Hand-over note: apple grower, dwarf orchard, visited this week

The grower can't find enough pickers for the low part of his trees. He wants a two-armed mobile robot that drives down the row, picks apples on both sides at once and carries them along. We expect to build 30 a year.

**Fruit**
- Apples hang 0.6 to 1.0 m above the ground, in a wall 600 mm to each side of the line the robot drives along.
- They are up to 85 mm across and weigh up to 0.3 kg. Freeing one can take a 40 N pull.
- No fruit may fall freely more than 250 mm, and each landing must be cushioned.
- He wants 25 kg on board before he has to empty it.

**Ground and travel**
- Mown grass, slopes of one in ten, wheel ruts 25 mm deep, and irrigation fittings 80 mm high that it must pass over.
- 1.5 m/s between rows. The headland is 5 m wide, and the turn mustn't tear the grass.
- Gates are 750 mm wide; the arms may be turned along the robot. The vehicle itself, arms not counted, may be 1,600 mm long to suit his trailer. The ramps take 150 kg.
- His workshop stocks 13 x 5.00-6 turf tyres, so it runs on those.

**Work**
- Eight hours on a charge. His chargers are for 24 V.
- Outdoors in rain and dust, -10 to 45 °C.
- Pickers walk in the same rows. The robot must stop before it reaches someone standing in its way.

**Our side**
We are a small-series machine builder, working mostly from plate, tube and bar. Thirty a year won't carry large moulds or casting patterns, and one small team assembles each robot from start to finish.

# The design

## What the fruit wall asks of an arm

Each arm serves one side. It must reach 600 mm from the centre line at heights from 0.6 to 1.0 m, hold 0.3 kg and pull with 40 N. I put both shoulders 683 mm above the ground, and give each arm two 280 mm links on a turret that turns 120° either way from square to the row.

The gripper needs no pitch of its own: at a constant 33° upward it comes at a hanging apple from below. Another motor would do this too, but its weight would sit at the wrist. Two parallelograms of plain rods hold the angle instead.

The elbow motor stays at the shoulder as well, and works the forearm through a 112 mm crank and a rod. The moving parts then act like about 4.4 kg at the elbow, so the shoulder needs 4.4 × 9.81 × 0.28 = 12 N m. A drive of about 1 kg at the elbow would add 2.7 N m and use up the 15 N m that the shoulder drive gives continuously. The pull adds up to 40 × 0.28 = 11 N m, at another arm angle. The worst sum is about 16.5 N m, for a moment, against a 35 N m peak.

## A drive with a free shaft end

Each arm has two equal drives. A 32 mm planetary gear motor gives 3.1 N m. Two spur stages, 13:25 and 13:35, multiply that by 5.2 to 16 N m, or 15 after losses. A motor in line with the output would be simpler, but the offset leaves the shaft's rear end free for a magnet that faces an absolute encoder, so the arm knows its position at power-up. The gears are hobbed and case hardened, and the aluminium cases milled.

The links are pairs of 9.53 mm 6061 plates, laser-cut and joined by tabbed webs. Even if one upper-arm plate took the full 35 N m, the stress at the web's slot would be 35,000 / 1,790 = 20 MPa. The thickness suits the 10 mm flanged polymer bushes and gives M8 threads enough depth.

## Turrets wider apart than their columns

The turrets stand 537.5 mm apart to give the arms room. Columns directly under them would put their 130 mm feet on the bin's sloping floor. So the columns stand 280 mm apart on the flat part, and a 9.53 mm bridge plate carries the turrets outside them.

The turn motors hang inside the columns and drive by 2:1 toothed belts. That leaves each turret's post hollow, and the arm's cables pass through its 20 mm bore. Three loose turns above it take up the rotation.

Pull and arm weight tip a turret with about 40 N m. Its two bearings, 21.5 mm between centres, then carry 40 / 0.0215 = 1,900 N each, well within a 6006's static rating of about 8,000 N. The bridge is the softer part: over the longer overhang it twists about 0.4°, or 4 mm at the fruit. I accept that: about half comes from the pull, when the jaws already hold the fruit, and the rest is a steady sag that the controller can allow for.

## Holding an apple from behind

The servo's 2 N m, doubled by the linkage and shared by two pads 126 mm from their jaws' pivots, gives 16 N a pad. Friction on flat pads wouldn't hold 40 N. Each silicone pad is therefore a cup that closes behind the fruit. Open, the tips stand about 100 mm apart, enough for 85 mm fruit. The pads are the one moulded piece, from a small two-part mould; the jaws are printed nylon.

Each wrist also carries a stereo camera. Distance sensors can range an apple but not find it, so with a camera on one arm only, the robot couldn't pick on both sides at once.

## Getting the apple down gently

Carrying every apple to a central bin would make the arms reach inward, where they can collide. Instead, a trough runs along each side, 95 mm clear inside. The apple is let go over a foam ramp, rolls to an outlet and drops to a second ramp in the bin. With the gripper's angle fixed and a sensor hood under it, the release can't go lower: the first fall is about 205 mm, the second about 211 mm.

## Grass, ruts and headlands

Skid steering needs no knuckles, but drags its tyres sideways and tears turf. I steer the front wheels by 30°, which gives a turning circle of about 4.5 m. The actuator's 500 N on a 65 mm lever at full lock gives 32 N m.

A rigid four-wheel frame would lift a wheel over a rut, and springs would let the arms sway. The front axle rocks 3.5° on a pin instead, which is 30 mm across the 500 mm track.

Each wheel gives 12.5 N m, so the thrust is 4 × 12.5 / 0.165 = 303 N. With 25 kg of fruit, a one-in-ten slope takes about 140 N and rolling on grass about 110 N. Two driven wheels would fall short. A bought transaxle drives the rear, and hub motors that turn with the knuckles drive the front, so no jointed shafts are needed.

## Frame, battery bay and skin

The frame is welded S235 tube with 2.1 mm walls. With 1,000 N at mid-span, its two 38 mm deep backbones see 112,000 / 2,530 = 44 MPa each against a yield of 235, which leaves room for shocks. Welded 6061 would be lighter but loses strength beside each weld.

The 24 V, 100 Ah battery and the control box lie under the bin, and slide out to the right with the wheels on, once door and running board are off. The body panels are printed in nylon powder, 3.5 mm thick, because thermoforming would need a mould for each shape. Bonnet and fenders are separate so that each fits the printer.

## Stopping for people

A scanner under the nose watches 900 mm ahead. From 1.5 m/s, with 0.12 s of delay and a grip of 0.4 on grass, the robot needs 0.18 + 0.29 = 0.47 m, and 0.56 m down a one-in-ten slope. On wet grass, at a grip of about 0.2, that slope takes 0.18 + 1.15 = 1.33 m. A field that long would meet the ground at the foot of the slope, so the controller holds the robot to 1 m/s there, which takes 0.12 + 0.51 = 0.63 m. It can't tell wet grass from dry, so it does this down every slope steeper than one in 30, where 1.5 m/s on wet grass still takes 0.18 + 0.69 = 0.87 m. Three stop buttons, a radio stop and a safety edge act on the same two-channel relay, which drops the drives and sets the spring brakes.

## Assembly and service

Frame and axles come first, then the complete bin with its panels, the columns and bridge, the troughs, and the arms. The belt covers, the battery and the box, which is wired on the bench, follow. Running boards and wheels go on last. Each arm unplugs at a junction box on its turret and lifts off after four screws.

## Check against the brief

- **Reach:** met. At 600 mm out, the fruit's centre can be anywhere from about 571 to 1,201 mm high.
- **Fruit size and weight:** met for room and load; the pads' cups are shaped for 80 mm, so their hold on 85 mm fruit is to be tested.
- **40 N pull:** the drives manage it along the arm; the grip is to be tested on fruit. Square to the arm it would take 40 × 0.6 = 24 N m, more than the turn drive's 15 N m peak, so the controller always pulls along the arm.
- **Falls:** met in height, at 205 and 211 mm against 250. Cushioning is missed once the bin fills, as apples then drop on apples instead of foam; each outlet needs a soft flap to slow them. Bruising is to be tested; the bin's walls, end shelves and column feet are bare metal and need padding.
- **25 kg on board:** not shown; the bin holds just that, if the fruit packs as guessed and lies level. The floor is meant for 250 N. With walls only as high as the body panels, the bin would hold about 23 litres level, or some 12 kg, and the troughs add only a few. It needs 23 × 25 / 12 = 48 litres, and those 25 litres more on 0.41 m² take 61 mm of wall; emptying it gets harder. Bridge and troughs stand as much higher, which makes the second fall 150 + 61 = 211 mm and the lowest reach 510 + 61 = 571 mm. Whether the fruit spreads from the two outlets to the bin's ends is to be tested; if it heaps up, the outlets must move.
- **Slope and speed:** met by calculation on the level and uphill, 250 N against 303 N; missed down slopes steeper than one in 30, with 1 m/s instead of 1.5, which the grower must be asked about; wet grass to be tested.
- **Ruts:** met with one wheel in a rut, 30 mm of travel against 25; missed with two diagonal wheels in ruts, which need 50 mm, so that a wheel can lift. Lower buffers must let the axle rock 6°, which is 53 mm, and the steering actuator's lug must be cut back where it would then touch the front hanger; the tyres' room is to be checked.
- **Clearance:** met on level grass, 107 mm against 80; unproven in ruts. With the wheels in a 25 mm rut, a fitting takes 80 + 25 = 105 mm; a rear guard at 93 mm would leave only 68 mm there. So guard, scanner and its plate, sill rails, rear hangers and the transaxle's release lever all stand at about 107 mm, and the safety edge and the bonnet's lower edge sit high enough to give the scanner room. That is 2 mm to spare, which the tyres may use up under load, so it is to be measured with the bin full, and these parts raised by whatever is lacking.
- **Headland:** met, 4.5 m of 5. Steering force at standstill is to be tested, and so is the grass after a turn.
- **Gate and trailer:** met, about 675 of 750 mm wide and 1,430 of 1,600 mm long.
- **Mass:** met empty, on an estimate of 118 kg against 150, to be weighed. With 25 kg of fruit it is 143 kg, too close for an estimate, so until then it goes up the ramps empty.
- **Tyres and charger voltage:** met; the grower must say whether his chargers suit LiFePO4 cells.
- **Eight hours:** 2,400 Wh / 277 W = 8.7 h, but 2,400 / 300 = 8.0 h if more scanners draw another 23 W. That leaves nothing for cold or an aged battery: with 80% of its capacity left, 2,400 × 0.8 / 300 = 6.4 h, a miss. It needs at least 3,000 Wh, or 125 Ah, to be tested both cold and aged; such a battery weighs about 5 kg more, and the bay must be enlarged for it.
- **Rain, dust, heat and cold:** to be tested. How long the arm drives' electronics can hold peak current is to be tested too.
- **Stopping:** ahead, still in doubt, as 0.87 m at worst against 0.9 m leaves 30 mm for the scanner's error and a guessed grip, so field and speed must be worked out again, and tested; missed on wet grass just past a crest, where the robot is still slowing to 1 m/s and must be made to slow earlier, and missed behind and beside the robot, where no safety sensor looks. Tail and sides need scanners on the same relay, set within the body's outline because the gate leaves under 40 mm a side; as trunks and gate posts limit the side fields, the arms' speed and force must also be held to what a person can bear.

Two more hazards stay open. Nothing senses people behind, so the robot backs only at 0.3 m/s while a key is held. And software alone keeps the arms apart when both turn inward; whether tighter turn stops can do it has to be worked out.

The changes named above aren't in the model that follows yet. The largest are the scanners at tail and sides, whose places and fields have to be worked out together with the arms' limits, the bay for the larger battery, and the axle's 6° rock, with room for the steered tyres. I'm holding its release for them all, the scanners and the arms' limits first.

design.py (build123d, millimetres) builds the pieces and their assembly, and ends with product, the parts list, where each made piece names the folder of its shop programs. Its other words: bodies: what moves as one, the first standing still; joins: how the copies of a body hold; joints: a tree, each at 0 in the pose drawn; stops: copies that meet at the end of a range; loops: pins that close a linkage; couples: gears, screws, belts and cables; rolls: how it runs on the floor; cables: drawn only; order: each copy with the way it comes from, and how far; show: about six seconds of the product at work; along: threaded on before the wire is fixed; carries: the load of its use; yearly: how many are made in a year; spec: the ratings, loads, sizes and flows of such a product; drives: what moves each axis; tools: tool points with their payload; tolerances: datums, sizes and fits that matter, by piece. Part 1 of 6:

FILE: design.py
"""Apple picking mobile robot: a four-wheel-drive chassis with a bin, two troughs and two linkage arms."""

from functools import cache
from math import acos, asin, atan2, copysign, cos, degrees, hypot, pi, radians, sin, sqrt, tan

from build123d import *


# Stock
PLATE, THICK, MEDIUM, SHEET, THIN = 9.53, 6.35, 4.76, 3.04, 1.9
TUBE, TUBE_WIDE, TUBE_WALL = 25.4, 38.1, 3.175
FRAME_WALL = 2.1  # of the steel tubes
SHELL = 3.5  # printed panels
PITCH = {3: 0.5, 4: 0.7, 5: 0.8, 6: 1.0, 8: 1.25, 10: 1.5, 12: 1.75, 16: 2.0}  # ISO 261 coarse
CLEAR = {3: 3.4, 4: 4.5, 5: 5.5, 6: 6.6, 8: 9.0}  # ISO 273 medium
CLOSE_8 = 8.4  # ISO 273 fine
SINK = {3: 6.8, 4: 9.0, 5: 11.2, 6: 13.5}  # ISO 10642 heads
LEAD_IN = 0.5
DOWEL_PLAY = 0.02  # of the hole that a dowel slips into
RIVET_NUT = (9, 11, 13)  # M6, countersunk: hole, head, length as set
SIDES = (-1, 1)  # left, right

# Wheels; the nose is at -x
WHEELBASE, TRACK = 900, 500
TYRE_R, TYRE_WIDTH, TREAD_DEPTH, TREAD_PITCHES = 165, 140, 6, 40
RIM_R, RIM_WIDTH, BEAD_R = 92, 116, 76
RIM_SEAT, RIM_DISC, RIM_BORE, WHEEL_PCD = 246, 6, 56, 90  # the seat's distance from the middle of the chassis
AXLE_X = WHEELBASE / 2
AXLE_END, AXLE_SHOULDER, HUB_END, KEY, KEYWAY = 20, 215, 272, 6, 12.8  # DIN 6885 key 6 x 6

# Frame
RAIL_Z, BACKBONE_Z, BACKBONE_Y = 117, 258, 75
BACKBONE_X = (-676, 535)
CROSS_X = (-205, 255)
OUTRIGGER_X, OUTRIGGER_END = (-20, 190), 300
RAIL_TOP, BACKBONE_TOP, BACKBONE_SIDE = RAIL_Z + TUBE, BACKBONE_Z + TUBE_WIDE, BACKBONE_Y + TUBE / 2
BELLY_X, BELLY_TOP, BELLY_SCREW_X = (-190, 240), RAIL_TOP + MEDIUM, (-160, 25, 205)
CONTROLLER_X, CONTROLLER_PITCH = (-360, 450), 90
RADIO_X, AXLE_SHIM = -590, 1.52
HANGER_X, HANGER_BOTTOM = (405, 535), 107
AXLE_BOLTS = [(-32, 0), (32, 0), (0, 34)]
TAIL_TUBE, TIE_BAR, TIE_BAR_D = (520, 120), (520, 205), 15.875
GUARD_Y, GUARD_Z, GUARD_SCREW_Y = 74, (107, 190), 56
SILL, SILL_X, SILL_Y = 19.05, (-210, 265), 275
NOSE_FACE, NOSE_WIDTH, NOSE_SCREWS = BACKBONE_X[0] - MEDIUM, 200, [(-53, 250), (53, 250)]
EDGE, EDGE_Z, EDGE_SCREWS = (220, 40, 125), 206, [(-70, 206), (70, 206)]
SCANNER, SCANNER_Z, SCANNER_FOOT = (80, 76), 107, 32  # width and height; its underside; the case below its window
SCANNER_SCREWS = [(side * 28, SCANNER_Z + SCANNER_FOOT / 2) for side in SIDES]

# Front axle and steering
KINGPIN_Y, BEAM, BEAM_END_R = 154, 56, 14
FORK_GAP = BEAM + 3
KNUCKLE_WEB, KNUCKLE_WIDTH, KNUCKLE_BEND = 22, 76, 8
KNUCKLE_TOP = FORK_GAP / 2 + THICK
MOTOR_BOLTS = [(x, z) for x in (-24, 24) for z in (-11, 11)]
STEERING_ARM = (105, -18)  # points at the middle of the rear axle
ACTUATOR_ARM, ACTUATOR_EYE, ACTUATOR_Y, STROKE = 75, 4, 85, 75
LUG_SCREW_Y = (54, 96)
ROCK = 3.5
BUFFER_D, BUFFER_HEIGHT, BUFFER_POST = 25, 20, 40

# Bin, posts and troughs
BIN_X, BIN_Y, BIN_RIM = (-465, 560), 210, 461
BIN_INNER = BIN_Y - SHEET
FLOOR_Z, SHELF_Z = BACKBONE_TOP + PLATE, 362  # undersides
RAMP_X = (-280, -225, 295, 350)
BIN_SCREW_X = (-180, 231)
REAR_ARCH_R = 184
VOICE_AT, PANEL_HOLE = (-150, 275), 22.3  # IEC 60947-5-1, on the right side
BAY_X, BAY_TOP = (-54, 222), 262  # the opening in the right side, by which control box and battery slide out
DOOR_X, DOOR_Z, DOOR_SCREWS = (-70, 222), (148, 288), [(x, 276) for x in (-56, 76, 208)]
HATCH_X, HATCH_Z = (104, 172), (174, 252)  # in the door, for main switch and charge socket
POST_X, POST_Y = (-409, 525), 190
TROUGH_X, TROUGH_Y, TROUGH_Z = (-425, 580), (129, 232), (558, 636)
LINER, LINER_FLOOR, DRAIN_PITCH = 2, 6, 860
RIM_PAD, BIN_LINER = (3, 10), 10  # the pad's height over the sheet's edge, and its leg down the inside
BUTTON_BOX, STOP_Z, STOP_STUD = (60, 50, 26), 593, 36
# the middle of each box's back, and the way it faces: at both ends of the right trough, and on the front of the left one
STOP_PLACES = [((-370, TROUGH_Y[1]), (0, 1)), ((470, TROUGH_Y[1]), (0, 1)), ((TROUGH_X[0], -sum(TROUGH_Y) / 2), (-1, 0))]
RELEASE_PLACE = ((50, TROUGH_Y[1]), (0, 1))  # the button that frees the arms' brakes, between the two arms
STOP_LEADS = [(POST_X[0] - 24, 196), (POST_X[1] - 24, 196), (POST_X[0] - 29, -sum(TROUGH_Y) / 2)]
# Each trough's outlet to the bin, in its floor and inner wall: from the trough's middle, length, y and z between the liners, which stand over the sheet
OUTLET_X, OUTLET_LENGTH, OUTLET_Y, OUTLET_Z, OUTLET_LIP = 84, 120, 207, 618, 3
LANDING, LANDING_RUNS, BIN_RAMP = (94, 28), (160, 240), (150, 130, 44)  # the foam ramps: width and crest, runs to the outlet and away from it; width, run, height
DROP_ALONG, DROP_RISE = 340, 41  # the fruit from the turret, and the wrist above the shoulder, as it lets go

# Red panels: rows of points from the lip inward, for the left side
FRONT_FENDER_ROWS = [
    [(-622, -268, 215), (-655, -266, 215), (-672, -254, 215), (-690, -210, 215), (-704, -130, 215), (-712, -50, 215), (-712, 10, 215)],
    [(-606, -282, 262), (-640, -281, 280), (-657, -269, 290), (-672, -220, 300), (-688, -135, 308), (-696, -50, 312), (-696, 10, 312)],
    [(-570, -294, 300), (-596, -293, 330), (-609, -281, 346), (-620, -230, 354), (-634, -145, 364), (-642, -50, 370), (-642, 10, 370)],
    [(-514, -304, 330), (-527, -303, 369), (-533, -291, 388), (-536, -240, 384), (-542, -160, 384), (-546, -50, 388), (-546, 10, 388)],
    [(-450, -313, 343), (-450, -312, 384), (-450, -300, 401), (-450, -250, 384), (-450, -180, 368), (-450, -50, 376), (-450, 10, 376)],
    [(-388, -322, 335), (-374, -321, 374), (-369, -309, 388), (-371, -256, 374), (-373, -185, 364), (-373, -50, 364), (-373, 10, 364)],
    [(-336, -329, 308), (-306, -328, 340), (-296, -316, 351), (-298, -260, 346), (-299, -185, 344), (-299, -50, 344), (-299, 10, 344)],
    [(-298, -334, 264), (-261, -333, 286), (-248, -321, 293), (-249, -262, 296), (-249, -185, 299), (-249, -50, 299), (-249, 10, 299)],
    [(-284, -336, 200), (-245, -335, 220), (-230, -323, 227), (-225, -265, 230), (-224, -185, 232), (-224, -50, 232), (-224, 10, 232)],
    [(-272, -337, 128), (-218, -336, 168), (-202, -324, 181), (-198, -268, 178), (-198, -185, 176), (-198, -50, 176), (-198, 10, 176)],
    [(-160, -334, 105), (-150, -333, 150), (-146, -322, 167), (-146, -268, 167), (-146, -185, 167), (-146, -50, 167), (-146, 10, 167)],
    [(-45, -326, 105), (-45, -325, 150), (-45, -316, 167), (-45, -268, 167), (-45, -185, 167), (-45, -50, 167), (-45, 10, 167)],
]
FRONT_ARCH = [(-646, 225), (-628, 276), (-586, 322), (-522, 356), (-450, 370), (-380, 361), (-320, 332), (-280, 282), (-264, 215), (-262, 160)]
NOSE_BOTTOM, SKIRT_BOTTOM = 233, 143
SEAM_X, SEAM_Y, SEAM_WEB = -648, 200, 3.4  # between bonnet and fenders, which fit the printer so
SEAM_TOP = [(-640, 337), (-620, 352), (-590, 367), (-555, 376), (-520, 379), (-475, 376)]
SEAM_BOTTOM, SEAM_SCREWS = [(-475, 352), (-560, 352), (-640, 314)], [(-628, 331), (-500, 363)]
REAR_FENDER_ROWS = [
    [(280, -319, 125), (240, -319, 125), (226, -308, 125), (226, -260, 125), (226, -190, 125)],
    [(284, -319, 195), (242, -319, 203), (227, -308, 206), (229, -260, 206), (230, -190, 206)],
    [(298, -317, 255), (257, -317, 274), (242, -306, 282), (246, -258, 280), (250, -190, 278)],
    [(328, -314, 305), (296, -314, 337), (283, -303, 350), (288, -256, 345), (294, -190, 340)],
    [(372, -309, 340), (355, -309, 385), (348, -298, 403), (351, -254, 396), (354, -190, 386)],
    [(432, -301, 350), (428, -301, 396), (426, -290, 413), (426, -250, 406), (426, -190, 396)],
    [(505, -289, 350), (505, -289, 396), (503, -279, 411), (499, -245, 405), (495, -190, 396)],
    [(574, -273, 340), (574, -274, 396), (568, -265, 410), (555, -236, 405), (530, -188, 396)],
    [(601, -236, 310), (604, -240, 394), (596, -233, 410), (574, -212, 405), (541, -178, 396)],
    [(598, -175, 265), (603, -175, 390), (596, -175, 410), (576, -168, 406), (544, -158, 397)],
    [(596, -115, 250), (602, -115, 388), (596, -115, 410), (576, -115, 407), (544, -115, 398)],
]
REAR_ARCH = [(243, 135), (246, 210), (264, 277), (305, 334), (366, 371), (440, 385)]
TAIL_ARCH = [(-255, 385), (-200, 369), (-160, 332), (-136, 290), (-128, 272)]
WELL_EDGE = [(223, 135), (227, 210), (249, 282), (292, 342), (354, 386), (430, 399)]
FRONT_FENDER_SCREWS, BONNET_SCREW = [(-135, 153), (-75, 153)], (-440, 100)
REAR_FENDER_SCREWS = [(249, 190), (284, 282), (543, 345)]
TAIL_X, TAIL_Y, TAIL_Z = 604, 125, (268, 409)
TAIL_SCREW = (80, 384)
TAIL_LAMP, TAIL_LAMP_Z, TAIL_LAMP_SCREW = (226, 52, 20), 362, (60, 342)
WHITE_PLATE, WHITE_PLATE_Z, PLATE_SCREW = (235, 118), 248, (80, 290)
WORK_LAMP_AT, WORK_LAMP_AIM, WORK_LAMP_SEAT = (579, 0, 414), (0, 4), 14  # so aimed, its fins clear the bin's rear wall
HEADLAMP_AT, HEADLAMP_TILT, HEADLAMP_BOSS, HEADLAMP_LEAD = (-592, 232, 356), 22, 16, 15
NOSE_CAMERA_AT, NOSE_CAMERA_SCREW_Y = (-714, 0, 262), 40
BOARD_X, BOARD_Y, BOARD_TOP = (-54, 221), 322, 167  # running boards

# Columns and bridge
COLUMN_X, COLUMN_D, COLUMN_PCD, BELLOWS_D = (-90, 190), 76.2, 66.7, 86
FOOT, FOOT_BOLTS, CABLE_HOLE = 130, 100, 40
COLUMN_Z, BRIDGE_Z = FLOOR_Z + SHEET + PLATE, 522
BRIDGE_WIDTH, BRIDGE_TOP, COVER_TOP = 96, BRIDGE_Z + PLATE, 565.5
BELT_CENTRES, BELT_WIDTH, BELT_TEETH = (99.5, 158), 15, (24, 48)  # HTD 385-5M and 500-5M
IDLER_D, IDLER_Y, IDLER_SLOT = 24, (32.2, 30.6), (27, 35)  # it slides in the bridge to tension the belt
GROOVE = (3.175, 2.2)  # width and depth in an HTD 5M pulley
PULLEY_R = [teeth * 5 / (2 * pi) - 0.57 for teeth in BELT_TEETH]
TURRET_X = [x + side * centres for x, side, centres in zip(COLUMN_X, SIDES, BELT_CENTRES)]
COVER_SCREW_X = [sum(TURRET_X) / 2 + x for x in (-205, 205)]
TURN_MOTOR_PCD, TURN_MOTOR_PILOT = 35, 25
SHAFT_SEAL = (8, TURN_MOTOR_PILOT, 7)  # DIN 3760
COVER_SEAM, SEAM_SEAL, SEAM_SEAL_END = 2, (24, 1.5), 74  # the gap between the belt covers; the seal's roof; its ends from the turrets, under their bases
POST_FLANGE, POST_PCD, POST_BORE, CABLE_WAY = 6, 46, 20, 17  # the way passes an M12 plug
POST_SLOT_LENGTH, POST_SLOT_WIDTH = 6, 4.1  # for the post's second dowel; it points at the first
TURRET_BEARING = (30, 55, 13)  # 6006, with C3 play because both rings sit tight
HUB_Z, HUB_HEIGHT, HUB_LIP = BRIDGE_TOP + POST_FLANGE + 1, 36.5, 2
BEARING_GAP = HUB_HEIGHT - HUB_LIP - 2 * TURRET_BEARING[2]
HUB_SCREWS, HUB_DOWELS = [(x, y) for x in (-25, 25) for y in (-20, 20)], [(-32.5, 0), (32.5, 0)]
TURN_STOP_R, TURN_STOP_D, TURN_STOP_SLEEVE = 62, 12.7, (18, 7.5)  # a pin on the bridge, and its rubber sleeve
JUNCTION_X, JUNCTION_WIDTH, JUNCTION_HEIGHT, JUNCTION_SCREW_Y = (31, 62), 40, 24, 12  # on the turret's base
PORTS, SIDE_PORT, PLUG = [(x, y) for x in (38.5, 54.5) for y in (-9, 9)], (45, 15), (15, 34)  # M12, IEC 61076-2
COIL_R, COIL_TURNS, COIL_Z, COIL_PITCH = 22, 3, 48, 14  # the arm's cables, above the hub

# Arms: x forward of the shoulder axis, y above it, w across toward the crank
SHOULDER_AHEAD, SHOULDER_ABOVE = 55, 108  # from the top of the hub
SHOULDER_Z = HUB_Z + HUB_HEIGHT + SHOULDER_ABOVE
LINK, CRANK = 280, 112
LEVEL_ARM, LEVEL_ANGLE, WRIST_ARM, WRIST_ANGLE, WRIST_PITCH = 128, 154, 65, 80, 33
UPPER_WIDTH, FOREARM_WIDTH, ROD_WIDTH = 34, 30, 24
HUB_R, ELBOW_R, EYE_R = 22, 19, 16
BUSH, BUSH_SEAT, BUSH_FLANGE, BUSH_LENGTH, JOURNAL = 12, 14, 1, 10, 11.97  # ISO 3547 flanged bush
GAP = BUSH_FLANGE + 0.1
SLEEVE, SLEEVE_FLANGE = PLATE + GAP + 0.5, 1.5  # the play takes up the plate's tolerance
W_CRANK = 30  # each W is the face of its plate that is farthest from the crank's side
FLOAT = 0.6  # room for the plates' tolerances: shimmed at the elbow, left open at shoulder and wrist
W_PUSH, W_INNER = W_CRANK + PLATE + GAP, W_CRANK - GAP - FLOAT - PLATE
W_DRIVEN = -W_CRANK - PLATE
W_RODS = W_DRIVEN - GAP - PLATE
W_CORNER = W_RODS - GAP - PLATE
W_MIDDLE = -(GAP + FLOAT) / 2  # of the wrist
FLANGE_FACE = 42.5  # of the drive's output, from its mounting face
CHEEK_OUT = W_CRANK + PLATE + FLANGE_FACE
CHEEK_IN = CHEEK_OUT - PLATE
SPACER = CHEEK_IN + W_CORNER + PLATE
CHEEK_X, CHEEK_TOP, CHEEK_BOTTOM = (-150, 30), 45, PLATE - SHOULDER_ABOVE
CROSS_PLATE_X, CROSS_PLATE_TOP = (-138, 15), -32
CROSS_TABS, CROSS_SCREW, BASE_SCREW_W = (-44, -83), -63.5, 38
TAB, TAB_PLAY = 15, 0.25
WEB_X = (72, 240)
WAVE_X, WAVE_STEP, WAVE = 55, 32, (0, -27, 13, -27, 13, -27, 0)  # the slack of the wrist's leads, behind the web
WEB_SCREWS, WEB_TABS = (165, 108), ((138, 192), (84, 135))  # in the driven plate, in the inner plate
FOREARM_WEB_X, FOREARM_WEB_TABS, FOREARM_WEB_SCREW = (98, 172), (108, 162), 135
ELBOW_HOLE = 8.1  # it centres the forearm's plates on the shaft's screws
HORN_LENGTH = 55
COLLAR, COLLAR_SCREW_Y = (122, 88), 32
# name, the side that has the crank (1: its right), turn about z, slope of the upper arm, slope of the forearm
ARMS = [("left", -1, -93, 76, -27), ("right", 1, 106, 54, -42)]
TURN_RANGE, SHOULDER_RANGE, ELBOW_RANGE = 120, (10, 110), (-75, 45)

# Blue drives: z along the output from the mounting face, x forward
CASE_X, CASE_WIDTH, CASE_MIDDLE = (-64, 21), 42, -21.5
COVER_HEIGHT, BOSS_D, BOSS_TOP, GEAR_ROOM, PINION_ROOM = 27, 36, 35.5, 21, 8.3
MID_PLATE, CAN_DEPTH, CAN_WALL = 7.94, 68, 2  # the can is as deep as a gear motor with its brake
CASE_SCREWS = [(x, y) for x in (-59.5, 16.5) for y in (-16.5, 16.5)]
CASE_DOWELS = [(-31, -17), (-34, 17)]
MODULE, PINION_TEETH, LAY_TEETH, OUTPUT_TEETH, SHIFT, BACKLASH = 1, 13, 25, 35, 0.3, 0.06
LAY_X = -MODULE * (PINION_TEETH + OUTPUT_TEETH) / 2
MOTOR_X = LAY_X - MODULE * (PINION_TEETH + LAY_TEETH) / 2
MOTOR_PCD, MOTOR_PILOT = 26, 16
FIRST_STAGE, SECOND_STAGE = (0.5, 7.5), (8.5, 20.5)
FRONT_BEARING, REAR_BEARING = (15, 28, 7), (12, 24, 6)  # 6902-2RS, 6901-2RS; each is drawn as two rings, without balls and seals
LAY_BUSH, OUTPUT_HEX, LAY_HEX, HEX_PLAY = (6, 8, 4), 12.7, 8, 0.08
FLANGE_D, FLANGE_THICK, FLANGE_PCD = 36, 6.5, 26
DRIVER_SCREWS, DRIVER_GAP, BOARD = [(-12.5, -12.5), (-12.5, 12.5)], 7, 1.6
DRIVER_Z, DRIVER_PLUG = -MID_PLATE - DRIVER_GAP - BOARD, -20
LEAD_Z, LEAD_HOLE, GASKET = -44, 7, 0.8  # the gasket is squeezed from 1

# Gripper: x along the jaws from the wrist pivot, z square to them
BLOCK_X, BLOCK_WIDTH, BLOCK_Z = (-62, 96), 2 * W_CRANK - GAP - FLOAT, (-8, 10)
SERVO_X, SERVO_WIDTH, SERVO_TOP, SERVO_AXIS, SERVO_EAR = (-36, 42), 40, 55, 22, 13
SERVO_SCREWS = [(x, y) for x in (-42, 48) for y in (-13, 13)]
EAR_SCREW_X = (30, 57)
JAW_X, JAW_MODULE, JAW_TEETH, JAW_LENGTH = 84, 3, 16, 188
JAW_Y = JAW_MODULE * JAW_TEETH / 2
JAW_LEVER, JAW_TIP = (14, 60), 0.2 - JAW_Y
GRIP_HORN, GRIP_HORN_ANGLE, GRIP_OPEN, GRIP_HOLD = 30, -62, 40, 23  # the servo turns twice as far as the jaws: 16 N a pad at its rated torque
FRUIT_R, PAD_X, PAD_FACE, PAD_BACK, PAD_WIDTH, PAD_BACKING = 40, 126, -4, 2, 30, 4  # each pad is a cup that closes behind the fruit
PAD_SEAT = [(112, PAD_BACK), (148, PAD_BACK), (166, JAW_TIP)]
PAD_PEGS, PEG_D, PEG_NECK, FILM = [(x, PLATE / 2 + z) for x in (117, 141) for z in (-10, 10)], 3.5, 1.6, (12, 0.4)
PALM_SCREWS = [(y, sum(BLOCK_Z) / 2) for y in (-13, 13)]
JAW_Z = BLOCK_Z[0] - GAP - PLATE
GRIP_LINK_Z = JAW_Z - GAP - SPACER - PLATE
GRIP_HORN_Z = GRIP_LINK_Z - GAP - PLATE
CLAMP_Z = BLOCK_Z[0] - SERVO_EAR - MEDIUM
HOOD_X, HOOD_D, HOOD_LENGTH, HOOD_DROP, HOOD_SCREW = 62, 55, 54, 38, 10
STALK_X, STALK_ANGLE, STALK_D, STALK_LENGTH = 61, 43, 15.875, 183
STALK_SCREWS, STALK_DOWELS, STALK_VENT = [(66, -17), (66, 17)], [(78, -14), (78, 14)], 6.5

# Stereo camera: x is its line of sight
CAMERA, CAMERA_WALL, CAMERA_ROLL, CAMERA_MOUNT_X, BEZEL = (110, 200, 65), 2.5, 16, 23, 9
WINDOWS, WINDOW_HEIGHT = [(-66, 50), (0, 62), (66, 50)], 48
VENT_X, VENT_Y, VENT = range(-30, 25, 6), 52, (2, 52)
CAMERA_SCREWS, CAMERA_SEAL = [(x, y) for x in (-44, 35) for y in (-90, 90)], (4, 2, 1.4)  # the gasket: width, thickness, as squeezed
BAR_X, LENS_Z, MODULE_SCREW, MODULE_BACK = 12, 30, 14, 10
BAR_SCREWS, BAR_DOWELS = ([(BAR_X - PLATE / 2, side * y) for side in SIDES] for y in (33, 18))
PROCESSOR_X, PROCESSOR_HEIGHT, PROCESSOR_SCREW_Y, CAMERA_LEAD = -27, 16, 52, (26, -24)

# Battery and control box
BATTERY, BATTERY_X, BATTERY_SCREW = (270, 404, 108), -55, (110, 100)
BATTERY_RECESS, BATTERY_POST_X = (-45, 116), (35, -10)  # the posts, plus and minus, stand in its right rear corner and face the door
BOX, BOX_X, BOX_Y, BOX_Z = (128, 366, 94), 154, -16, BELLY_TOP + PLATE  # the walls, on their floor
BOX_LIP, BOX_RIM, BOX_BOSS, BOX_SEAL = 7, 6, (10, 13), (4, 3, 2)  # the rims' width and height; the bosses' radius and height; the gasket's groove: width, the gasket's thickness, depth
BOX_SCREWS = [(x, y) for x in (-58.5, 58.5) for y in (-177, -79, 35, 140)]
BOX_FEET = [(x, y) for x in (-25, 25) for y in (20, 160)]
# sockets (the arms' harness, the chassis's) and controls stand in the right end wall; the battery's leads, plus and minus, pass the front wall
SOCKETS, SOCKET_D, CONTROLS = [(36, 68), (36, 26)], 32, {"Main switch": (-15, 32), "Charge socket": (-15, 72)}
GLANDS, SWITCH_BACK, SWITCH_STUD, SWITCH_LUG, STUD_FUSE = [(149, 32), (149, 64)], 26 + SHEET, 11, 9, (19, 10)
CABLE_BEND, CABLE_RUN, HARNESS_X = 3.2, 272, 280  # the bending radius in diameters; the height of the runs under the floor; where the harnesses pass behind the uprights
TRACTION_PINS = [[(-5, -5), (-12, -5)], [(-1, -11), (-8, -11)]]  # plus and minus of the front and the rear controller, in the chassis's socket
TRACTION_CORE, TRACTION_LEAD, HARNESS_D = 4.5, 11, (12, 16)  # across: a 6 mm2 core; a controller's lead, with two of them; the arms' harness and the chassis's
# length, width, height, places in the box, screws in the ears
UNITS = {"Computer": (92, 104, 48, [(0, -122)], [(x, y) for x in (-51, 51) for y in (-26, 26)]),
         "Safety relay": (80, 23, 60, [(0, 50)], [(-46, 0), (46, 0)]),
         "Contactor": (36, 36, 50, [(-29, 82), (29, 82)], [(-22.5, 0), (22.5, 0)]),
         "Breaker block": (80, 24, 24, [(0, 113)], [(-46, 0), (46, 0)])}
POWER_BOARD, POWER_BOARD_Y = (110, 92), -22
POWER_BOARD_SCREWS = [(x, y) for x in (-50, 50) for y in (-41, 41)]
BOARD_PLUGS = {"battery": (-43, -22), "drives": (-43, 6), "left arm": (44, 29), "right arm": (44, 16), "turn motors": (44, 3), "relay": (-16, -25), "computer": (-3, -24),
               "wrist camera": (9, -24), "chassis": (27, -24), "lamp signal": (38, -39), "precharge": (-24, 8)}
CAN_PLUGS = [(x, -39) for x in (-36, -23, -10, 3)]

BOTTOM = (Align.CENTER, Align.CENTER, Align.MIN)


# ---------------------------------------------------------------- sketches and features

def polar(radius, angle):
    return radius * cos(radians(angle)), radius * sin(radians(angle))


def circle_of(diameter, count=4, start=45):
    return [polar(diameter / 2, start + 360 * k / count) for k in range(count)]


def plus(*points):
    return tuple(map(sum, zip(*points)))


def outline(*corners):
    """A polygon; a corner with a third number is rounded to that radius."""
    points, ends = [Vector(corner[:2]) for corner in corners], []
    with BuildSketch() as sketch:
        with BuildLine():
            for k, (point, corner) in enumerate(zip(points, corners)):
                back, on = (points[k - 1] - point).normalized(), (points[(k + 1) % len(points)] - point).normalized()
                setback = sum(corner[2:]) / tan(radians(back.get_angle(on)) / 2)
                ends.append((point + back * setback, point + on * setback))
                if setback:
                    TangentArc(*ends[-1], tangent=-back)
            for (_, start), (end, _) in zip(ends, ends[1:] + ends[:1]):
                if (end - start).length > 1e-6:
                    Line(start, end)
        make_face()
    return sketch.sketch


def panel(x, y, radius=0):
    """A rectangle between two pairs of limits."""
    return outline((x[0], y[0], radius), (x[1], y[0], radius), (x[1], y[1], radius), (x[0], y[1], radius))


def both(size):
    return -size / 2, size / 2


def wrapped(*circles):
    """The outline round circles (x, y, r), given anticlockwise; one with a negative r presses on it from outside."""
    with BuildSketch() as sketch:
        corners = []
        for (x0, y0, r0), (x1, y1, r1) in zip(circles, circles[1:] + circles[:1]):
            out = degrees(atan2(y1 - y0, x1 - x0) - acos((r0 - r1) / hypot(x1 - x0, y1 - y0)))
            corners += [plus((x0, y0), polar(r0, out)), plus((x1, y1), polar(r1, out))]
        Polygon(*corners, align=None)
        for x, y, radius in circles:
            with Locations((x, y)):
                Circle(abs(radius), mode=Mode.ADD if radius > 0 else Mode.SUBTRACT)
    return sketch.sketch


def arched(curve, *corners):
    """A smooth curve, closed by straight lines through the corners."""
    with BuildSketch() as sketch:
        with BuildLine():
            Spline(*curve)
            Polyline(curve[-1], *corners, curve[0])
        make_face()
    return sketch.sketch


def bent(path, thickness, radius):
    """The edge of a bent strip: one face follows the path, the other lies to its left."""
    ways = [atan2(b[1] - a[1], b[0] - a[0]) for a, b in zip(path, path[1:])]
    right, left = [], []
    for point, before, after in zip(path, ways[:1] + ways, ways + ways[-1:]):
        turn = (after - before + pi) % (2 * pi) - pi
        right.append((*point, bool(turn) * (radius + thickness * (turn > 0))))
        left.append((*plus(point, polar(thickness / cos(turn / 2), degrees(before + turn / 2) + 90)), bool(turn) * (radius + thickness * (turn < 0))))
    return outline(*right, *left[::-1])


def gear(module, teeth, shift=0.0, backlash=BACKLASH):
    """Involute teeth of 20 degrees, the first on +x."""
    pitch = module * teeth / 2
    base, tip, root = pitch * cos(radians(20)), pitch + module * (1 + shift), pitch - module * (1.25 - shift)
    involute = lambda r: tan(acos(min(base / r, 1))) - acos(min(base / r, 1))
    half = lambda r: degrees((module * (pi / 2 + 2 * shift * tan(radians(20))) - backlash) / (2 * pitch) + involute(pitch) - involute(r))
    radii = [root, max(base, root + module / 2), (max(base, root) + tip) / 2 + module / 8, tip]
    with BuildSketch() as sketch:
        with BuildLine():
            for middle in (360 * k / teeth for k in range(teeth)):
                for hand in (-1, 1):
                    Spline(*[polar(r, middle + hand * half(r)) for r in radii])
                ThreePointArc(polar(tip, middle - half(tip)), polar(tip, middle), polar(tip, middle + half(tip)))
                ThreePointArc(polar(root, middle + half(root)), polar(root, middle + 180 / teeth), polar(root, middle + 360 / teeth - half(root)))
        make_face()
    return sketch.sketch


def hexagon(across):
    return outline(*circle_of(across / cos(pi / 6), 6, 0))


def t_slot():
    """Room for an M8 screw and its captive nut, from an edge at x = 0 toward +x."""
    with BuildSketch() as sketch:
        add(panel((-1, 18), both(CLOSE_8)))
        add(panel((7.5, 14.7), both(13.4)))
    return sketch.sketch


def raised(sketch, start, end, plane=Plane.XY, mode=Mode.ADD):
    """Extrudes a sketch between two levels of a plane."""
    extrude(plane.offset(start) * sketch, amount=end - start, dir=plane.z_dir, mode=mode)


def block(x, y, z, mode=Mode.ADD):
    with Locations((sum(x) / 2, sum(y) / 2, sum(z) / 2)):
        Box(abs(x[1] - x[0]), abs(y[1] - y[0]), abs(z[1] - z[0]), mode=mode)


def rounds(diameter, points, start, end, plane=Plane.XY, mode=Mode.ADD):
    with Locations(*[plane.location * Pos(*point, (start + end) / 2) for point in points]):
        Cylinder(diameter / 2, abs(end - start), mode=mode)


def drill(diameter, points=((0, 0),), start=-999, end=999, plane=Plane.XY):
    rounds(diameter, points, start, end, plane, Mode.SUBTRACT)


def tap(size, points, face, depth, plane=Plane.XY):
    """Blind threads from the level face; depth counts along the plane's normal, and the core hole runs on."""
    drill(size, points, face, face + depth, plane)
    drill(round(size - PITCH[size] + 0.01, 1), points, face, face + depth * (1 + 2 * PITCH[size] / abs(depth)), plane)


def sink(size, points, face, plane=Plane.XY):
    """Through holes, countersunk from above."""
    with Locations(*[plane.location * Pos(*point, face) for point in points]):
        CounterSinkHole(CLEAR[size] / 2, SINK[size] / 2, counter_sink_angle=90)


def lead_in(diameter, points, face, into, plane=Plane.XY):
    """Chamfers the mouths of holes that go from the level face along (1) or against (-1) the plane's normal."""
    with Locations(*[plane.location * Pos(*point, face) * Rot(90 - 90 * into, 0, 0) for point in points]):
        Cone(diameter / 2 + LEAD_IN, diameter / 2, LEAD_IN, align=BOTTOM, mode=Mode.SUBTRACT)


def ream(diameter, points=((0, 0),), faces=(0, PLATE), plane=Plane.XY):
    """Through holes for a bush or a pilot, with a lead-in from each face."""
    drill(diameter, points, plane=plane)
    for face, into in zip(faces, (1, -1)):
        lead_in(diameter, points, face, into, plane)


def rivet_holes(points, face, plane):
    """Countersunk holes for rivet nuts, through the one wall of a tube that lies below the level face."""
    with Locations(*[plane.location * Pos(*point, face) for point in points]):
        CounterSinkHole(RIVET_NUT[0] / 2, RIVET_NUT[1] / 2, depth=TUBE_WALL + 1, counter_sink_angle=90)


def turned(*profile, mode=Mode.ADD):
    """Revolves a half section (radius, z) about z."""
    revolve(Plane.XZ * outline(*profile), Axis.Z, mode=mode)


def eased(points, count):
    """Evenly counted points on the smooth curve that these points steer."""
    last = len(points) - 2
    knots = [0, 0, *range(last + 1), last, last]
    curve = []
    for t in (last * k / (count - 1) for k in range(count)):
        span = min(int(t), last - 1)
        a, b, c = map(Vector, points[span:span + 3])
        a += (b - a) * ((t - knots[span + 1]) / (knots[span + 3] - knots[span + 1]))
        b += (c - b) * ((t - knots[span + 2]) / (knots[span + 4] - knots[span + 2]))
        curve.append(a + (b - a) * (t - span))
    return curve


def skin(rows):
    """A flowing panel: the surface that the rows steer, with its wall on the inside."""
    ribs = [eased(row, 3 * len(row)) for row in rows]
    grid = [eased(line, 2 * len(rows)) for line in zip(*ribs)]
    surface = Face.make_surface_from_array_of_points(grid, tol=0.5, max_deg=3)
    return Solid.thicken(surface, -SHELL if surface.normal_at().Z > 0 else SHELL)


ACROSS = Plane((0, 0, 0), (1, 0, 0), (0, -1, 0))  # x, z; levels are -y
ALONG = Plane.YZ  # y, z; levels are x


# ---------------------------------------------------------------- red panels and running boards

def headlamp_seat(side):
    return Plane(Pos(HEADLAMP_AT[0], side * HEADLAMP_AT[1], HEADLAMP_AT[2]) * Rot(0, -HEADLAMP_TILT, 0))


@cache
def front_shell():
    """The left half of the skin that bonnet and front fenders are cut from."""
    wall = skin(FRONT_FENDER_ROWS)
    with BuildPart() as shell:
        add(wall)
        raised(arched(FRONT_ARCH, (FRONT_ARCH[-1][0] + 12, SKIRT_BOTTOM), (0, SKIRT_BOTTOM), (0, 0), (FRONT_ARCH[0][0], 0)), BIN_Y, 400, ACROSS, Mode.SUBTRACT)
        block((-800, -AXLE_X), (-400, 20), (0, NOSE_BOTTOM), Mode.SUBTRACT)
        block((BOARD_X[0] - 1, 0), (-400, 20), (0, 400), Mode.SUBTRACT)
        raised(arched(SEAM_TOP, *SEAM_BOTTOM), SEAM_Y - SEAM_WEB, SEAM_Y + SEAM_WEB, ACROSS)
    return shell.part


def make_bonnet():
    with BuildPart() as half:
        add(front_shell())
        block((SEAM_X - 0.3, 0), (-400, -SEAM_Y), (0, 450), Mode.SUBTRACT)  # seam to the fender
        # the lug under the bin's shelf
        block((BIN_X[0] - 14, BIN_X[0] + 5), (-BONNET_SCREW[1] - 20, -BONNET_SCREW[1] + 20), (SHELF_Z - 12, SHELF_Z + 14))
        block((BIN_X[0] - 0.5, 0), (-400, 30), (0, 450), Mode.SUBTRACT)
        block((-800, 0), (0, 30), (0, 450), Mode.SUBTRACT)
        block((BIN_X[0] - 2, BONNET_SCREW[0] + 10), (-BONNET_SCREW[1] - 20, -BONNET_SCREW[1] + 20), (SHELF_Z - 12, SHELF_Z))
        drill(3.8, [(BONNET_SCREW[0], -BONNET_SCREW[1])], SHELF_Z - 12, SHELF_Z)
        drill(CLEAR[5], SEAM_SCREWS, SEAM_Y - SEAM_WEB, SEAM_Y, ACROSS)
    with BuildPart() as bonnet:
        add(half.part)
        mirror(about=Plane.XZ)
        # the nose camera's seat reaches back to the frame's nose plate
        raised(panel(both(124), (NOSE_CAMERA_AT[2] - 20, NOSE_CAMERA_AT[2] + 20), 6), NOSE_CAMERA_AT[0], NOSE_FACE, ALONG)
        drill(CLEAR[4], [(side * NOSE_CAMERA_SCREW_Y, NOSE_CAMERA_AT[2]) for side in SIDES], -750, -650, ALONG)
        drill(10, [(side * NOSE_CAMERA_SCREW_Y, NOSE_CAMERA_AT[2]) for side in SIDES], NOSE_CAMERA_AT[0] + 26, NOSE_FACE, ALONG)
        drill(16, [(-15, NOSE_CAMERA_AT[2])], -750, -650, ALONG)
        drill(7, NOSE_SCREWS, NOSE_FACE - 14, NOSE_FACE, ALONG)
    return bonnet.part


@cache
def make_left_front_fender():
    seat = headlamp_seat(-1)
    with BuildPart() as fender:
        add(front_shell())
        block((-800, SEAM_X), (-400, 30), (0, 450), Mode.SUBTRACT)  # seam to the bonnet
        block((-800, 0), (-SEAM_Y, 30), (0, 450), Mode.SUBTRACT)
        # lugs under the sill, bosses at the seam and the headlamp's seat
        for x, z in FRONT_FENDER_SCREWS:
            block((x - 8, x + 8), (-BIN_Y - 16, -BIN_Y + 5), (z - 8, BOARD_TOP - 1.2))
        rounds(12, SEAM_SCREWS, SEAM_Y, SEAM_Y + 12, ACROSS)
        raised(panel((-47, 35), both(54), 16), -7, 0, seat)
        rounds(18, [(0, 0)], -HEADLAMP_BOSS, 0, seat)
        block((BIN_X[0] - 0.5, 0), (-BIN_Y, 30), (0, 450), Mode.SUBTRACT)
        raised(panel((-44, 32), both(48), 13), 0, 40, seat, Mode.SUBTRACT)
        drill(3.8, FRONT_FENDER_SCREWS, BIN_Y, BIN_Y + 13, ACROSS)
        drill(3.8, SEAM_SCREWS, SEAM_Y, SEAM_Y + 12, ACROSS)
        drill(CLEAR[6], start=-30, end=0, plane=seat)
        drill(6, [(HEADLAMP_LEAD, 0)], -30, 0, seat)
    return fender.part


def make_right_front_fender():
    left = make_left_front_fender()
    with BuildPart() as fender:
        mirror(left, Plane.XZ)
    return fender.part


@cache
def make_left_rear_fender():
    wall = skin(REAR_FENDER_ROWS)
    bottom, lip = REAR_ARCH[0][1], REAR_ARCH[-1][1]
    with BuildPart() as fender:
        add(wall)
        raised(arched(REAR_ARCH, (575, lip), (575, 0), (0, 0), (0, bottom)), BIN_Y - 5, 400, ACROSS, Mode.SUBTRACT)
        raised(arched(TAIL_ARCH, (0, TAIL_ARCH[-1][1]), (0, 0), (-400, 0), (-400, lip)), BIN_X[1], 700, ALONG, Mode.SUBTRACT)
        # the wall of the wheel well lies on the bin's side
        with BuildSketch(ACROSS.offset(BIN_Y - 2)):
            add(arched(WELL_EDGE, (BIN_X[1], WELL_EDGE[-1][1]), (BIN_X[1], TYRE_R), (AXLE_X, bottom)))
            with Locations((AXLE_X, TYRE_R)):
                Circle(REAR_ARCH_R, mode=Mode.SUBTRACT)
        extrude(amount=SHELL + 2)
        block((0, BIN_X[1] + 0.5), (-BIN_Y, 0), (0, 450), Mode.SUBTRACT)
        block((0, 700), (-TAIL_Y - 0.5, 0), (0, 450), Mode.SUBTRACT)
        drill(CLEAR[5], REAR_FENDER_SCREWS, BIN_Y, BIN_Y + SHELL, ACROSS)
    return fender.part


def make_right_rear_fender():
    left = make_left_rear_fender()
    with BuildPart() as fender:
        mirror(left, Plane.XZ)
    return fender.part


def make_tail_panel():
    path = [(TAIL_X, TAIL_Z[0]), (TAIL_X, TAIL_LAMP_Z + 6), (TAIL_X - 5, TAIL_Z[1]), (BIN_X[1] + 0.5, TAIL_Z[1] - 6)]
    with BuildPart() as tail:
        raised(bent(path, SHELL, 8), -TAIL_Y, TAIL_Y, ACROSS)
        # bosses and the work lamp's seat
        rounds(14, [(side * TAIL_SCREW[0], TAIL_SCREW[1]) for side in SIDES], BIN_X[1], TAIL_X - 4, ALONG)
        raised(panel((WORK_LAMP_AT[0] - 17, WORK_LAMP_AT[0] + 17), both(52), 4), WORK_LAMP_AT[2] - WORK_LAMP_SEAT, WORK_LAMP_AT[2])
        block((0, BIN_X[1]), both(300), (0, 450), Mode.SUBTRACT)
        drill(3.8, [(side * TAIL_SCREW[0], TAIL_SCREW[1]) for side in SIDES], BIN_X[1], BIN_X[1] + 14, ALONG)
        drill(CLEAR[5], [(side * TAIL_LAMP_SCREW[0], TAIL_LAMP_SCREW[1]) for side in SIDES], plane=ALONG)
        drill(CLEAR[6], [(side * PLATE_SCREW[0], PLATE_SCREW[1]) for side in SIDES] + [(0, TAIL_LAMP_SCREW[1])], plane=ALONG)
        drill(CLEAR[8], [WORK_LAMP_AT[:2]])
        drill(7, [(WORK_LAMP_AT[0], 36)])
    return tail.part


@cache
def make_left_running_board():
    with BuildPart() as board:
        raised(outline((BOARD_X[0], RAIL_TOP), (BOARD_X[1], RAIL_TOP), (BOARD_X[1], BOARD_TOP - 14), (BOARD_X[1] - 70, BOARD_TOP, 400), (BOARD_X[0], BOARD_TOP)), BIN_Y + THIN + 0.3, BOARD_Y, ACROSS)
        fillet([edge for edge in board.edges().group_by(Axis.Y)[0] if edge.center().Z > RAIL_TOP + 15], 5)
        with BuildSketch(Plane.XY.offset(BOARD_TOP - 1)):
            with Locations(*[(x, -(BIN_Y + BOARD_Y) / 2) for x in range(BOARD_X[0] - 30, BOARD_X[1] - 40, 14)]):
                Rectangle(4, 200, rotation=45)
            add(panel((BOARD_X[0] + 6, BOARD_X[1] - 112), (-BOARD_Y + 12, -BIN_Y - 6)), mode=Mode.INTERSECT)
        extrude(amount=2, mode=Mode.SUBTRACT)
        # hollow between its two seats
        raised(panel((OUTRIGGER_X[0] + 14, OUTRIGGER_X[1] - 30), (-BOARD_Y + 5, -BIN_Y - 5), 6), RAIL_TOP, BOARD_TOP - 8, mode=Mode.SUBTRACT)
        drill(7, [(x, -SILL_Y) for x in OUTRIGGER_X], RAIL_TOP, RAIL_TOP + 13)
    return board.part


def make_right_running_board():
    left = make_left_running_board()
    with BuildPart() as board:
        mirror(left, Plane.XZ)
    return board.part


def make_white_plate():
    with BuildPart() as plate:
        with BuildSketch():
            RectangleRounded(*WHITE_PLATE, 8)
            with Locations(*[(side * PLATE_SCREW[0], PLATE_SCREW[1] - WHITE_PLATE_Z) for side in SIDES]):
                SlotOverall(58, CLEAR[6], mode=Mode.SUBTRACT)
        extrude(amount=THIN)
    return plate.part


# ---------------------------------------------------------------- bin, posts and troughs

def bin_side(bay):
    """The lower edge clears the steering front tyre, the outriggers and the rear tyre; on the right it opens into the bay."""
    gaps = [(*BAY_X, BAY_TOP)] if bay else [(x - 18, x + 18, RAIL_TOP + 5) for x in OUTRIGGER_X]
    notches = [corner for start, end, top in gaps for corner in ((start, RAIL_Z), (start, top, 4), (end, top, 4), (end, RAIL_Z))]
    with BuildPart() as side:
        with BuildSketch():
            add(outline((BIN_X[0], BIN_RIM, 2), (BIN_X[0], SHELF_Z - 4, 2), (-318, SHELF_Z - 4, 140), (-224, 272, 150), (-224, RAIL_Z, 5), *notches,
                        (AXLE_X - REAR_ARCH_R + 4, RAIL_Z, 3), (AXLE_X - REAR_ARCH_R + 4, TYRE_R), (BIN_X[1], TYRE_R), (BIN_X[1], BIN_RIM, 2)))
            with Locations((AXLE_X, TYRE_R)):
                Circle(REAR_ARCH_R - 2, mode=Mode.SUBTRACT)
        extrude(amount=SHEET)
        drill(CLEAR[6], [(x, RAIL_Z + TUBE / 2) for x in BIN_SCREW_X])
        drill(CLEAR[5], FRONT_FENDER_SCREWS)
        drill(CLEAR[5], REAR_FENDER_SCREWS)
        if bay:
            drill(PANEL_HOLE, [VOICE_AT])
            rivet_holes([(x, -z) for x, z in DOOR_SCREWS], 0, Plane((0, 0, 0), (1, 0, 0), (0, 0, -1)))
    return side.part


def make_left_bin_side():
    return bin_side(False)


def make_right_bin_side():
    return bin_side(True)


def make_bay_door():
    """Its lower edge stands behind the running board."""
    with BuildPart() as door:
        raised(panel(DOOR_X, DOOR_Z, 4) - panel((-200, BOARD_X[0] + 2), (0, BOARD_TOP + 3), 4) - panel(HATCH_X, HATCH_Z, 12), 0, THIN)
        drill(CLEAR[6], DOOR_SCREWS)
    return door.part


BIN_DRAINS = [(x, side * (BIN_INNER - 20)) for x in (RAMP_X[1] + 30, RAMP_X[2] - 30) for side in SIDES]


def foot_bolts(x=0):
    return [(x + dx, dy) for dx in both(FOOT_BOLTS) for dy in both(FOOT_BOLTS)]


def make_bin_floor():
    path = [(BIN_X[0], BIN_RIM), (BIN_X[0], SHELF_Z), (RAMP_X[0], SHELF_Z), (RAMP_X[1], FLOOR_Z), (RAMP_X[2], FLOOR_Z), (RAMP_X[3], SHELF_Z), (BIN_X[1], SHELF_Z), (BIN_X[1], BIN_RIM)]
    with BuildPart() as floor:
        raised(bent(path, SHEET, 4), -BIN_INNER, BIN_INNER, ACROSS)
        for x in COLUMN_X:
            drill(CLEAR[8], foot_bolts(x))
            drill(CABLE_HOLE, [(x, 0)])
        drill(CLEAR[8], [(x, side * POST_Y) for x in POST_X for side in SIDES])
        drill(CLEAR[5], [(BONNET_SCREW[0], side * BONNET_SCREW[1]) for side in SIDES])
        drill(LEAD_HOLE, STOP_LEADS)
        drill(8, BIN_DRAINS)
        drill(CLEAR[5], [(side * TAIL_SCREW[0], TAIL_SCREW[1]) for side in SIDES], 0, 999, ALONG)
    return floor.part


def make_bin_liner():
    with BuildPart() as liner:
        with BuildSketch():
            add(panel((RAMP_X[1] + 4, RAMP_X[2] - 4), both(2 * BIN_INNER - 2)))
            add([Pos(x, 0) * panel(both(FOOT + 2), both(FOOT + 2), 13) for x in COLUMN_X], mode=Mode.SUBTRACT)
        extrude(amount=BIN_LINER)
        drill(16, BIN_DRAINS)
    return liner.part


def bin_ramp_profile():
    _, run, height = BIN_RAMP
    return [(-run, 0), (0, 0), (0, height), (-run, 2)]

def make_bin_ramp():
    """Under a trough's outlet it takes the fruit, and turns it away from the bin's side; its y is up."""
    with BuildPart() as ramp:
        raised(outline(*bin_ramp_profile()), *both(BIN_RAMP[0]))
    return ramp.part


def tube(width, height, length, wall=FRAME_WALL):
    """Box section along z, from 0."""
    with BuildSketch() as section:
        RectangleRounded(width, height, wall + 0.5)
        RectangleRounded(width - 2 * wall, height - 2 * wall, 0.5, mode=Mode.SUBTRACT)
    raised(section.sketch, 0, length)


POST_LENGTH = TROUGH_Z[0] - SHELF_Z - SHEET - 2 * PLATE


def make_trough_post():
    with BuildPart() as post:
        tube(TUBE_WIDE, TUBE, POST_LENGTH, TUBE_WALL)
    return post.part


def make_post_cap():
    with BuildPart() as cap:
        raised(panel(both(TUBE_WIDE), both(TUBE), TUBE_WALL + 0.5), 0, PLATE)
        drill(8)
    return cap.part


def tray(length, width, height):
    """A blank folded up on all four sides; above the bends' reliefs, the long walls close the corners."""
    radius, (x0, x1), (y0, y1) = 2, both(length), both(width)
    relief = THIN + radius + 0.5
    raised(bent([(x0, height), (x0, 0), (x1, 0), (x1, height)], THIN, radius), y0 + relief, y1 - relief, ACROSS)
    raised(bent([(y0, height), (y0, 0), (y1, 0), (y1, height)], THIN, radius), x0 + relief, x1 - relief, ALONG)
    for side in SIDES:
        block((x0, x1), (side * y1, side * (y1 - THIN)), (relief, height))
        block((side * x1, side * (x1 - THIN)), both(width - 2 * THIN - 1), (relief, height))


TROUGH = [b - a for a, b in (TROUGH_X, TROUGH_Y, TROUGH_Z)]
TROUGH_AT = [sum(TROUGH_X) / 2, sum(TROUGH_Y) / 2]
TROUGH_SCREWS = [(x - TROUGH_AT[0], POST_Y - TROUGH_AT[1]) for x in POST_X]


def button_studs(at, out):
    """The two studs of a button's box, from the inside of the trough's wall."""
    return [Plane((at[0] - THIN * out[0] + side * STOP_STUD * out[1], at[1] - THIN * out[1] + side * STOP_STUD * out[0], STOP_Z), z_dir=(*out, 0)) for side in SIDES]


def outlet(side=1, more=0):
    return [side * OUTLET_X + x for x in both(OUTLET_LENGTH + 2 * more)]


def trough(side):
    origin = Pos(-TROUGH_AT[0], -side * TROUGH_AT[1], -TROUGH_Z[0])
    with BuildPart() as pan:
        tray(*TROUGH)
        drill(CLEAR[8], [(x, side * y) for x, y in TROUGH_SCREWS])
        drill(8, [(x, 0) for x in both(DRAIN_PITCH)])  # drains
        block(outlet(side, OUTLET_LIP), (-side * TROUGH[1], side * (OUTLET_Y + OUTLET_LIP - TROUGH_AT[1])), (-1, OUTLET_Z + OUTLET_LIP - TROUGH_Z[0]), Mode.SUBTRACT)
        for stud in [stud for at, out in (*STOP_PLACES, RELEASE_PLACE) if at[1] * side > 0 for stud in button_studs(at, out)]:
            drill(4, start=0, end=THIN, plane=Plane(origin * stud.location))
    return pan.part


def make_left_trough():
    return trough(-1)


def make_right_trough():
    return trough(1)


def make_floor_liner():
    """As it lies in the right trough; in the left one it is turned end for end."""
    with BuildPart() as liner:
        raised(panel(both(TROUGH[0] - 9), both(TROUGH[1] - 9)) - panel(outlet(), (-TROUGH[1], OUTLET_Y - TROUGH_AT[1])), 0, LINER_FLOOR)
        drill(16, [(side * x, y) for x, y in TROUGH_SCREWS for side in SIDES])
        drill(8, [(x, 0) for x in both(DRAIN_PITCH)])
    return liner.part


LINER_Z = (THIN + LINER_FLOOR + 0.1, TROUGH[2] - RIM_PAD[1])


def wall_liner(inner):
    """Its y is up, from the trough's underside."""
    with BuildPart() as liner:
        raised(panel(both(TROUGH[0] - 9), LINER_Z), 0, LINER)
        if inner:
            block(outlet(-1), (0, OUTLET_Z - TROUGH_Z[0]), (0, LINER), Mode.SUBTRACT)
    return liner.part


def make_wall_liner():
    return wall_liner(False)


def make_outlet_liner():
    return wall_liner(True)


def make_end_liner():
    with BuildPart() as liner:
        raised(panel(both(TROUGH[1] - 9), (LINER_Z[0], TROUGH[2])), 0, LINER_FLOOR)
    return liner.part


def rim_pad_profile():
    height, leg = RIM_PAD
    return [(0, -leg), (LINER, -leg), (LINER, height), (-THIN, height), (-THIN, 0), (0, 0)]


def make_rim_pad():
    """It carries a wall's liner on over the sheet's edge; its x points into the trough, its y up."""
    with BuildPart() as pad:
        raised(outline(*rim_pad_profile()), *both(TROUGH[0] - 9))
    return pad.part


def landing_profile():
    (_, crest), (near, far) = LANDING, LANDING_RUNS
    return [(-near - far, 0), (0, 0), (0, 2), (-near, crest), (-near - far, 2)]


def make_landing_ramp():
    """Slow-recovery foam, from the outlet's edge; its y is up. The fruit lands on a flank, with its centre below the rim:
    on the near one it rolls to the outlet; once the bin is full it is let go on the far one, and stays in the trough."""
    with BuildPart() as ramp:
        raised(outline(*landing_profile()), *both(LANDING[0]))
    return ramp.part


# ---------------------------------------------------------------- wheels and lamps (bought)

def make_tyre():
    half, base, flank = TYRE_WIDTH / 2, TYRE_R - TREAD_DEPTH, RIM_WIDTH / 2 - 5
    outer = [(BEAD_R, flank), (RIM_R + 1, flank), (RIM_R + 6, half - 6, 6), (122, half + 2, 50), (base - 16, half - 6), (base - 4, half - 22), (base, 17)]
    inner = [(base - 7, 15), (base - 12, half - 22), (122, half - 6, 30), (RIM_R + 8, flank - 5, 6), (BEAD_R, flank - 9)]
    crown = [(base - 22, half - 7), (base - 19, half - 2.5), (base - 9, half - 6), (TYRE_R - 4, half - 21), (TYRE_R, 17)]
    mirrored = lambda points: [(r, -z, *rest) for r, z, *rest in points[::-1]]
    lugs = []
    for row, z in enumerate((-46, -23, 0, 23, 46)):
        low, high, turn = z - (11 if row else 28), z + (11 if row < 4 else 28), (0, 0, 180 / TREAD_PITCHES * (row % 2))
        with BuildPart() as lug:
            raised(outline((-12, low + 3), (8, low), (12, z), (8, high - 3), (-12, high), (-8, z)), base - 30, TYRE_R + 1, ALONG.rotated(turn))
            raised(outline(*crown, *mirrored(crown)), -11, 11, ACROSS.rotated(turn), Mode.INTERSECT)
            if row in (0, 4):  # a sipe down each shoulder block
                raised(panel(both(2), sorted((z * 1.05, z * 2))), base - 30, TYRE_R + 1, ALONG.rotated(turn), Mode.SUBTRACT)
        lugs.append(lug.part)
    with BuildPart() as tyre:
        turned(*outer, *mirrored(outer))
        for radius, top in ((104, half - 2.6), (132, half - 0.6)):  # beads on the sidewalls
            turned((radius - 2, -half + 8), (radius - 1, -top), (radius + 1, -top), (radius + 2, -half + 8), (radius + 2, half - 8), (radius + 1, top), (radius - 1, top), (radius - 2, half - 8))
        with PolarLocations(0, TREAD_PITCHES):
            add(lugs)
        turned((BEAD_R - 1, 9 - flank), *mirrored(inner), *inner, (BEAD_R - 1, flank - 9), mode=Mode.SUBTRACT)
    return tyre.part


def make_rim():
    """Its z points outward, from the middle of the tyre."""
    lip, seat = RIM_WIDTH / 2, RIM_SEAT - TRACK / 2
    with BuildPart() as rim:
        turned((RIM_BORE / 2, seat), (BEAD_R - 6, seat, 3), (BEAD_R - 4, 4 - lip, 4), (BEAD_R + 2, -lip - 2, 3), (RIM_R, -lip - 2, 3), (RIM_R, 5 - lip), (BEAD_R, 5 - lip),
               (BEAD_R, lip - 5), (RIM_R, lip - 5), (RIM_R, lip + 2, 3), (BEAD_R + 2, lip + 2, 3), (BEAD_R - 4, lip - 4, 4), (BEAD_R - 5, 26, 6), (BEAD_R - 13, 18, 6), (BEAD_R - 15, seat + RIM_DISC, 4), (RIM_BORE / 2, seat + RIM_DISC))
        drill(CLEAR[8], circle_of(WHEEL_PCD))
        rounds(8, [(0, BEAD_R - 11)], 16, 44)  # valve
    return rim.part


def make_tail_lamp():
    """Its z points to the rear, from the middle of its top edge."""
    (width, height, depth) = TAIL_LAMP
    with BuildPart() as lamp:
        for z, inset in ((0, 0), (depth * 0.6, 2), (depth, 9)):
            with BuildSketch(Plane.XY.offset(z)):
                with BuildLine():
                    half = width / 2 - inset * 1.5
                    Polyline((-half, inset / 2 - height / 2), (-half, -inset / 2 - 4))
                    ThreePointArc((-half, -inset / 2 - 4), (0, -inset / 2), (half, -inset / 2 - 4))
                    Polyline((half, -inset / 2 - 4), (half, inset / 2 - height / 2))
                    ThreePointArc((half, inset / 2 - height / 2), (0, inset - height), (-half, inset / 2 - height / 2))
                make_face()
        loft()
        drill(5, [(side * TAIL_LAMP_SCREW[0], TAIL_LAMP_SCREW[1] - TAIL_LAMP_Z) for side in SIDES], 0, 11)
    return lamp.part


LAMP, LAMP_PIVOT = 88, 32  # the work lamp's face; its pivot above the foot


def make_work_lamp():
    """It shines along +x; the origin is its pivot."""
    middle = 14 + LAMP / 2
    with BuildPart() as lamp:
        raised(panel(both(LAMP), (14, 14 + LAMP), 16), -14, 18, ALONG)
        fillet(lamp.edges().group_by(Axis.X)[-1], 4)
        raised(panel(both(LAMP - 16), (22, 6 + LAMP), 11), 12, 18, ALONG, Mode.SUBTRACT)
        for z in range(-36, 37, 12):
            raised(panel((-44 + abs(z) / 5, -12), both(LAMP - 6 - abs(z) / 3), 4), middle + z - 1.5, middle + z + 1.5)
        raised(wrapped((0, 0, 9), (0, 14, 11)), -14, 14, ACROSS)
    return lamp.part


def make_work_lamp_lens():
    middle = 14 + LAMP / 2
    with BuildPart() as lens:
        raised(panel(both(LAMP - 16), (22, 6 + LAMP), 11), 12, 16, ALONG)
        for y in (-20, 0, 20):
            raised(outline((14, middle - 28), (27, middle, 38), (14, middle + 28)), y - 7, y + 7, ACROSS)
    return lens.part


def make_work_lamp_bracket():
    with BuildPart() as bracket:
        raised(bent([(-17, LAMP_PIVOT + 11), (-17, 0), (17, 0), (17, LAMP_PIVOT + 11)], 3, 2), -14, 14, ALONG)
        raised(outline((-15, 0), (15, 0), (10, LAMP_PIVOT + 11, 9), (-10, LAMP_PIVOT + 11, 9)), -20, 20, ACROSS, Mode.INTERSECT)
        for side in SIDES:
            rounds(12, [(0, LAMP_PIVOT)], side * 17, side * 22, ACROSS)
        rounds(14, [(0, 0)], 2, 10)  # welded nut
        drill(8, end=10)
    return bracket.part


def make_headlamp():
    """It shines along -x; the origin is the middle of its seat."""
    with BuildPart() as lamp:
        for x, width, height in ((-42, 24, 9), (-32, 40, 16), (-5, 46, 20), (20, 38, 15), (30, 22, 8)):
            with BuildSketch(ALONG.offset(x)):
                with BuildLine():
                    Line(EllipticalCenterArc((0, 0), width / 2, height, start_angle=0, arc_size=180) @ 1, (width / 2, 0))
                make_face()
        loft()
        drill(6, start=0, end=12)
    return lamp.part


# ---------------------------------------------------------------- frame and axles

UNIT_SCREW_X = [RADIO_X, *[x + dx for x in CONTROLLER_X for dx in both(CONTROLLER_PITCH)]]
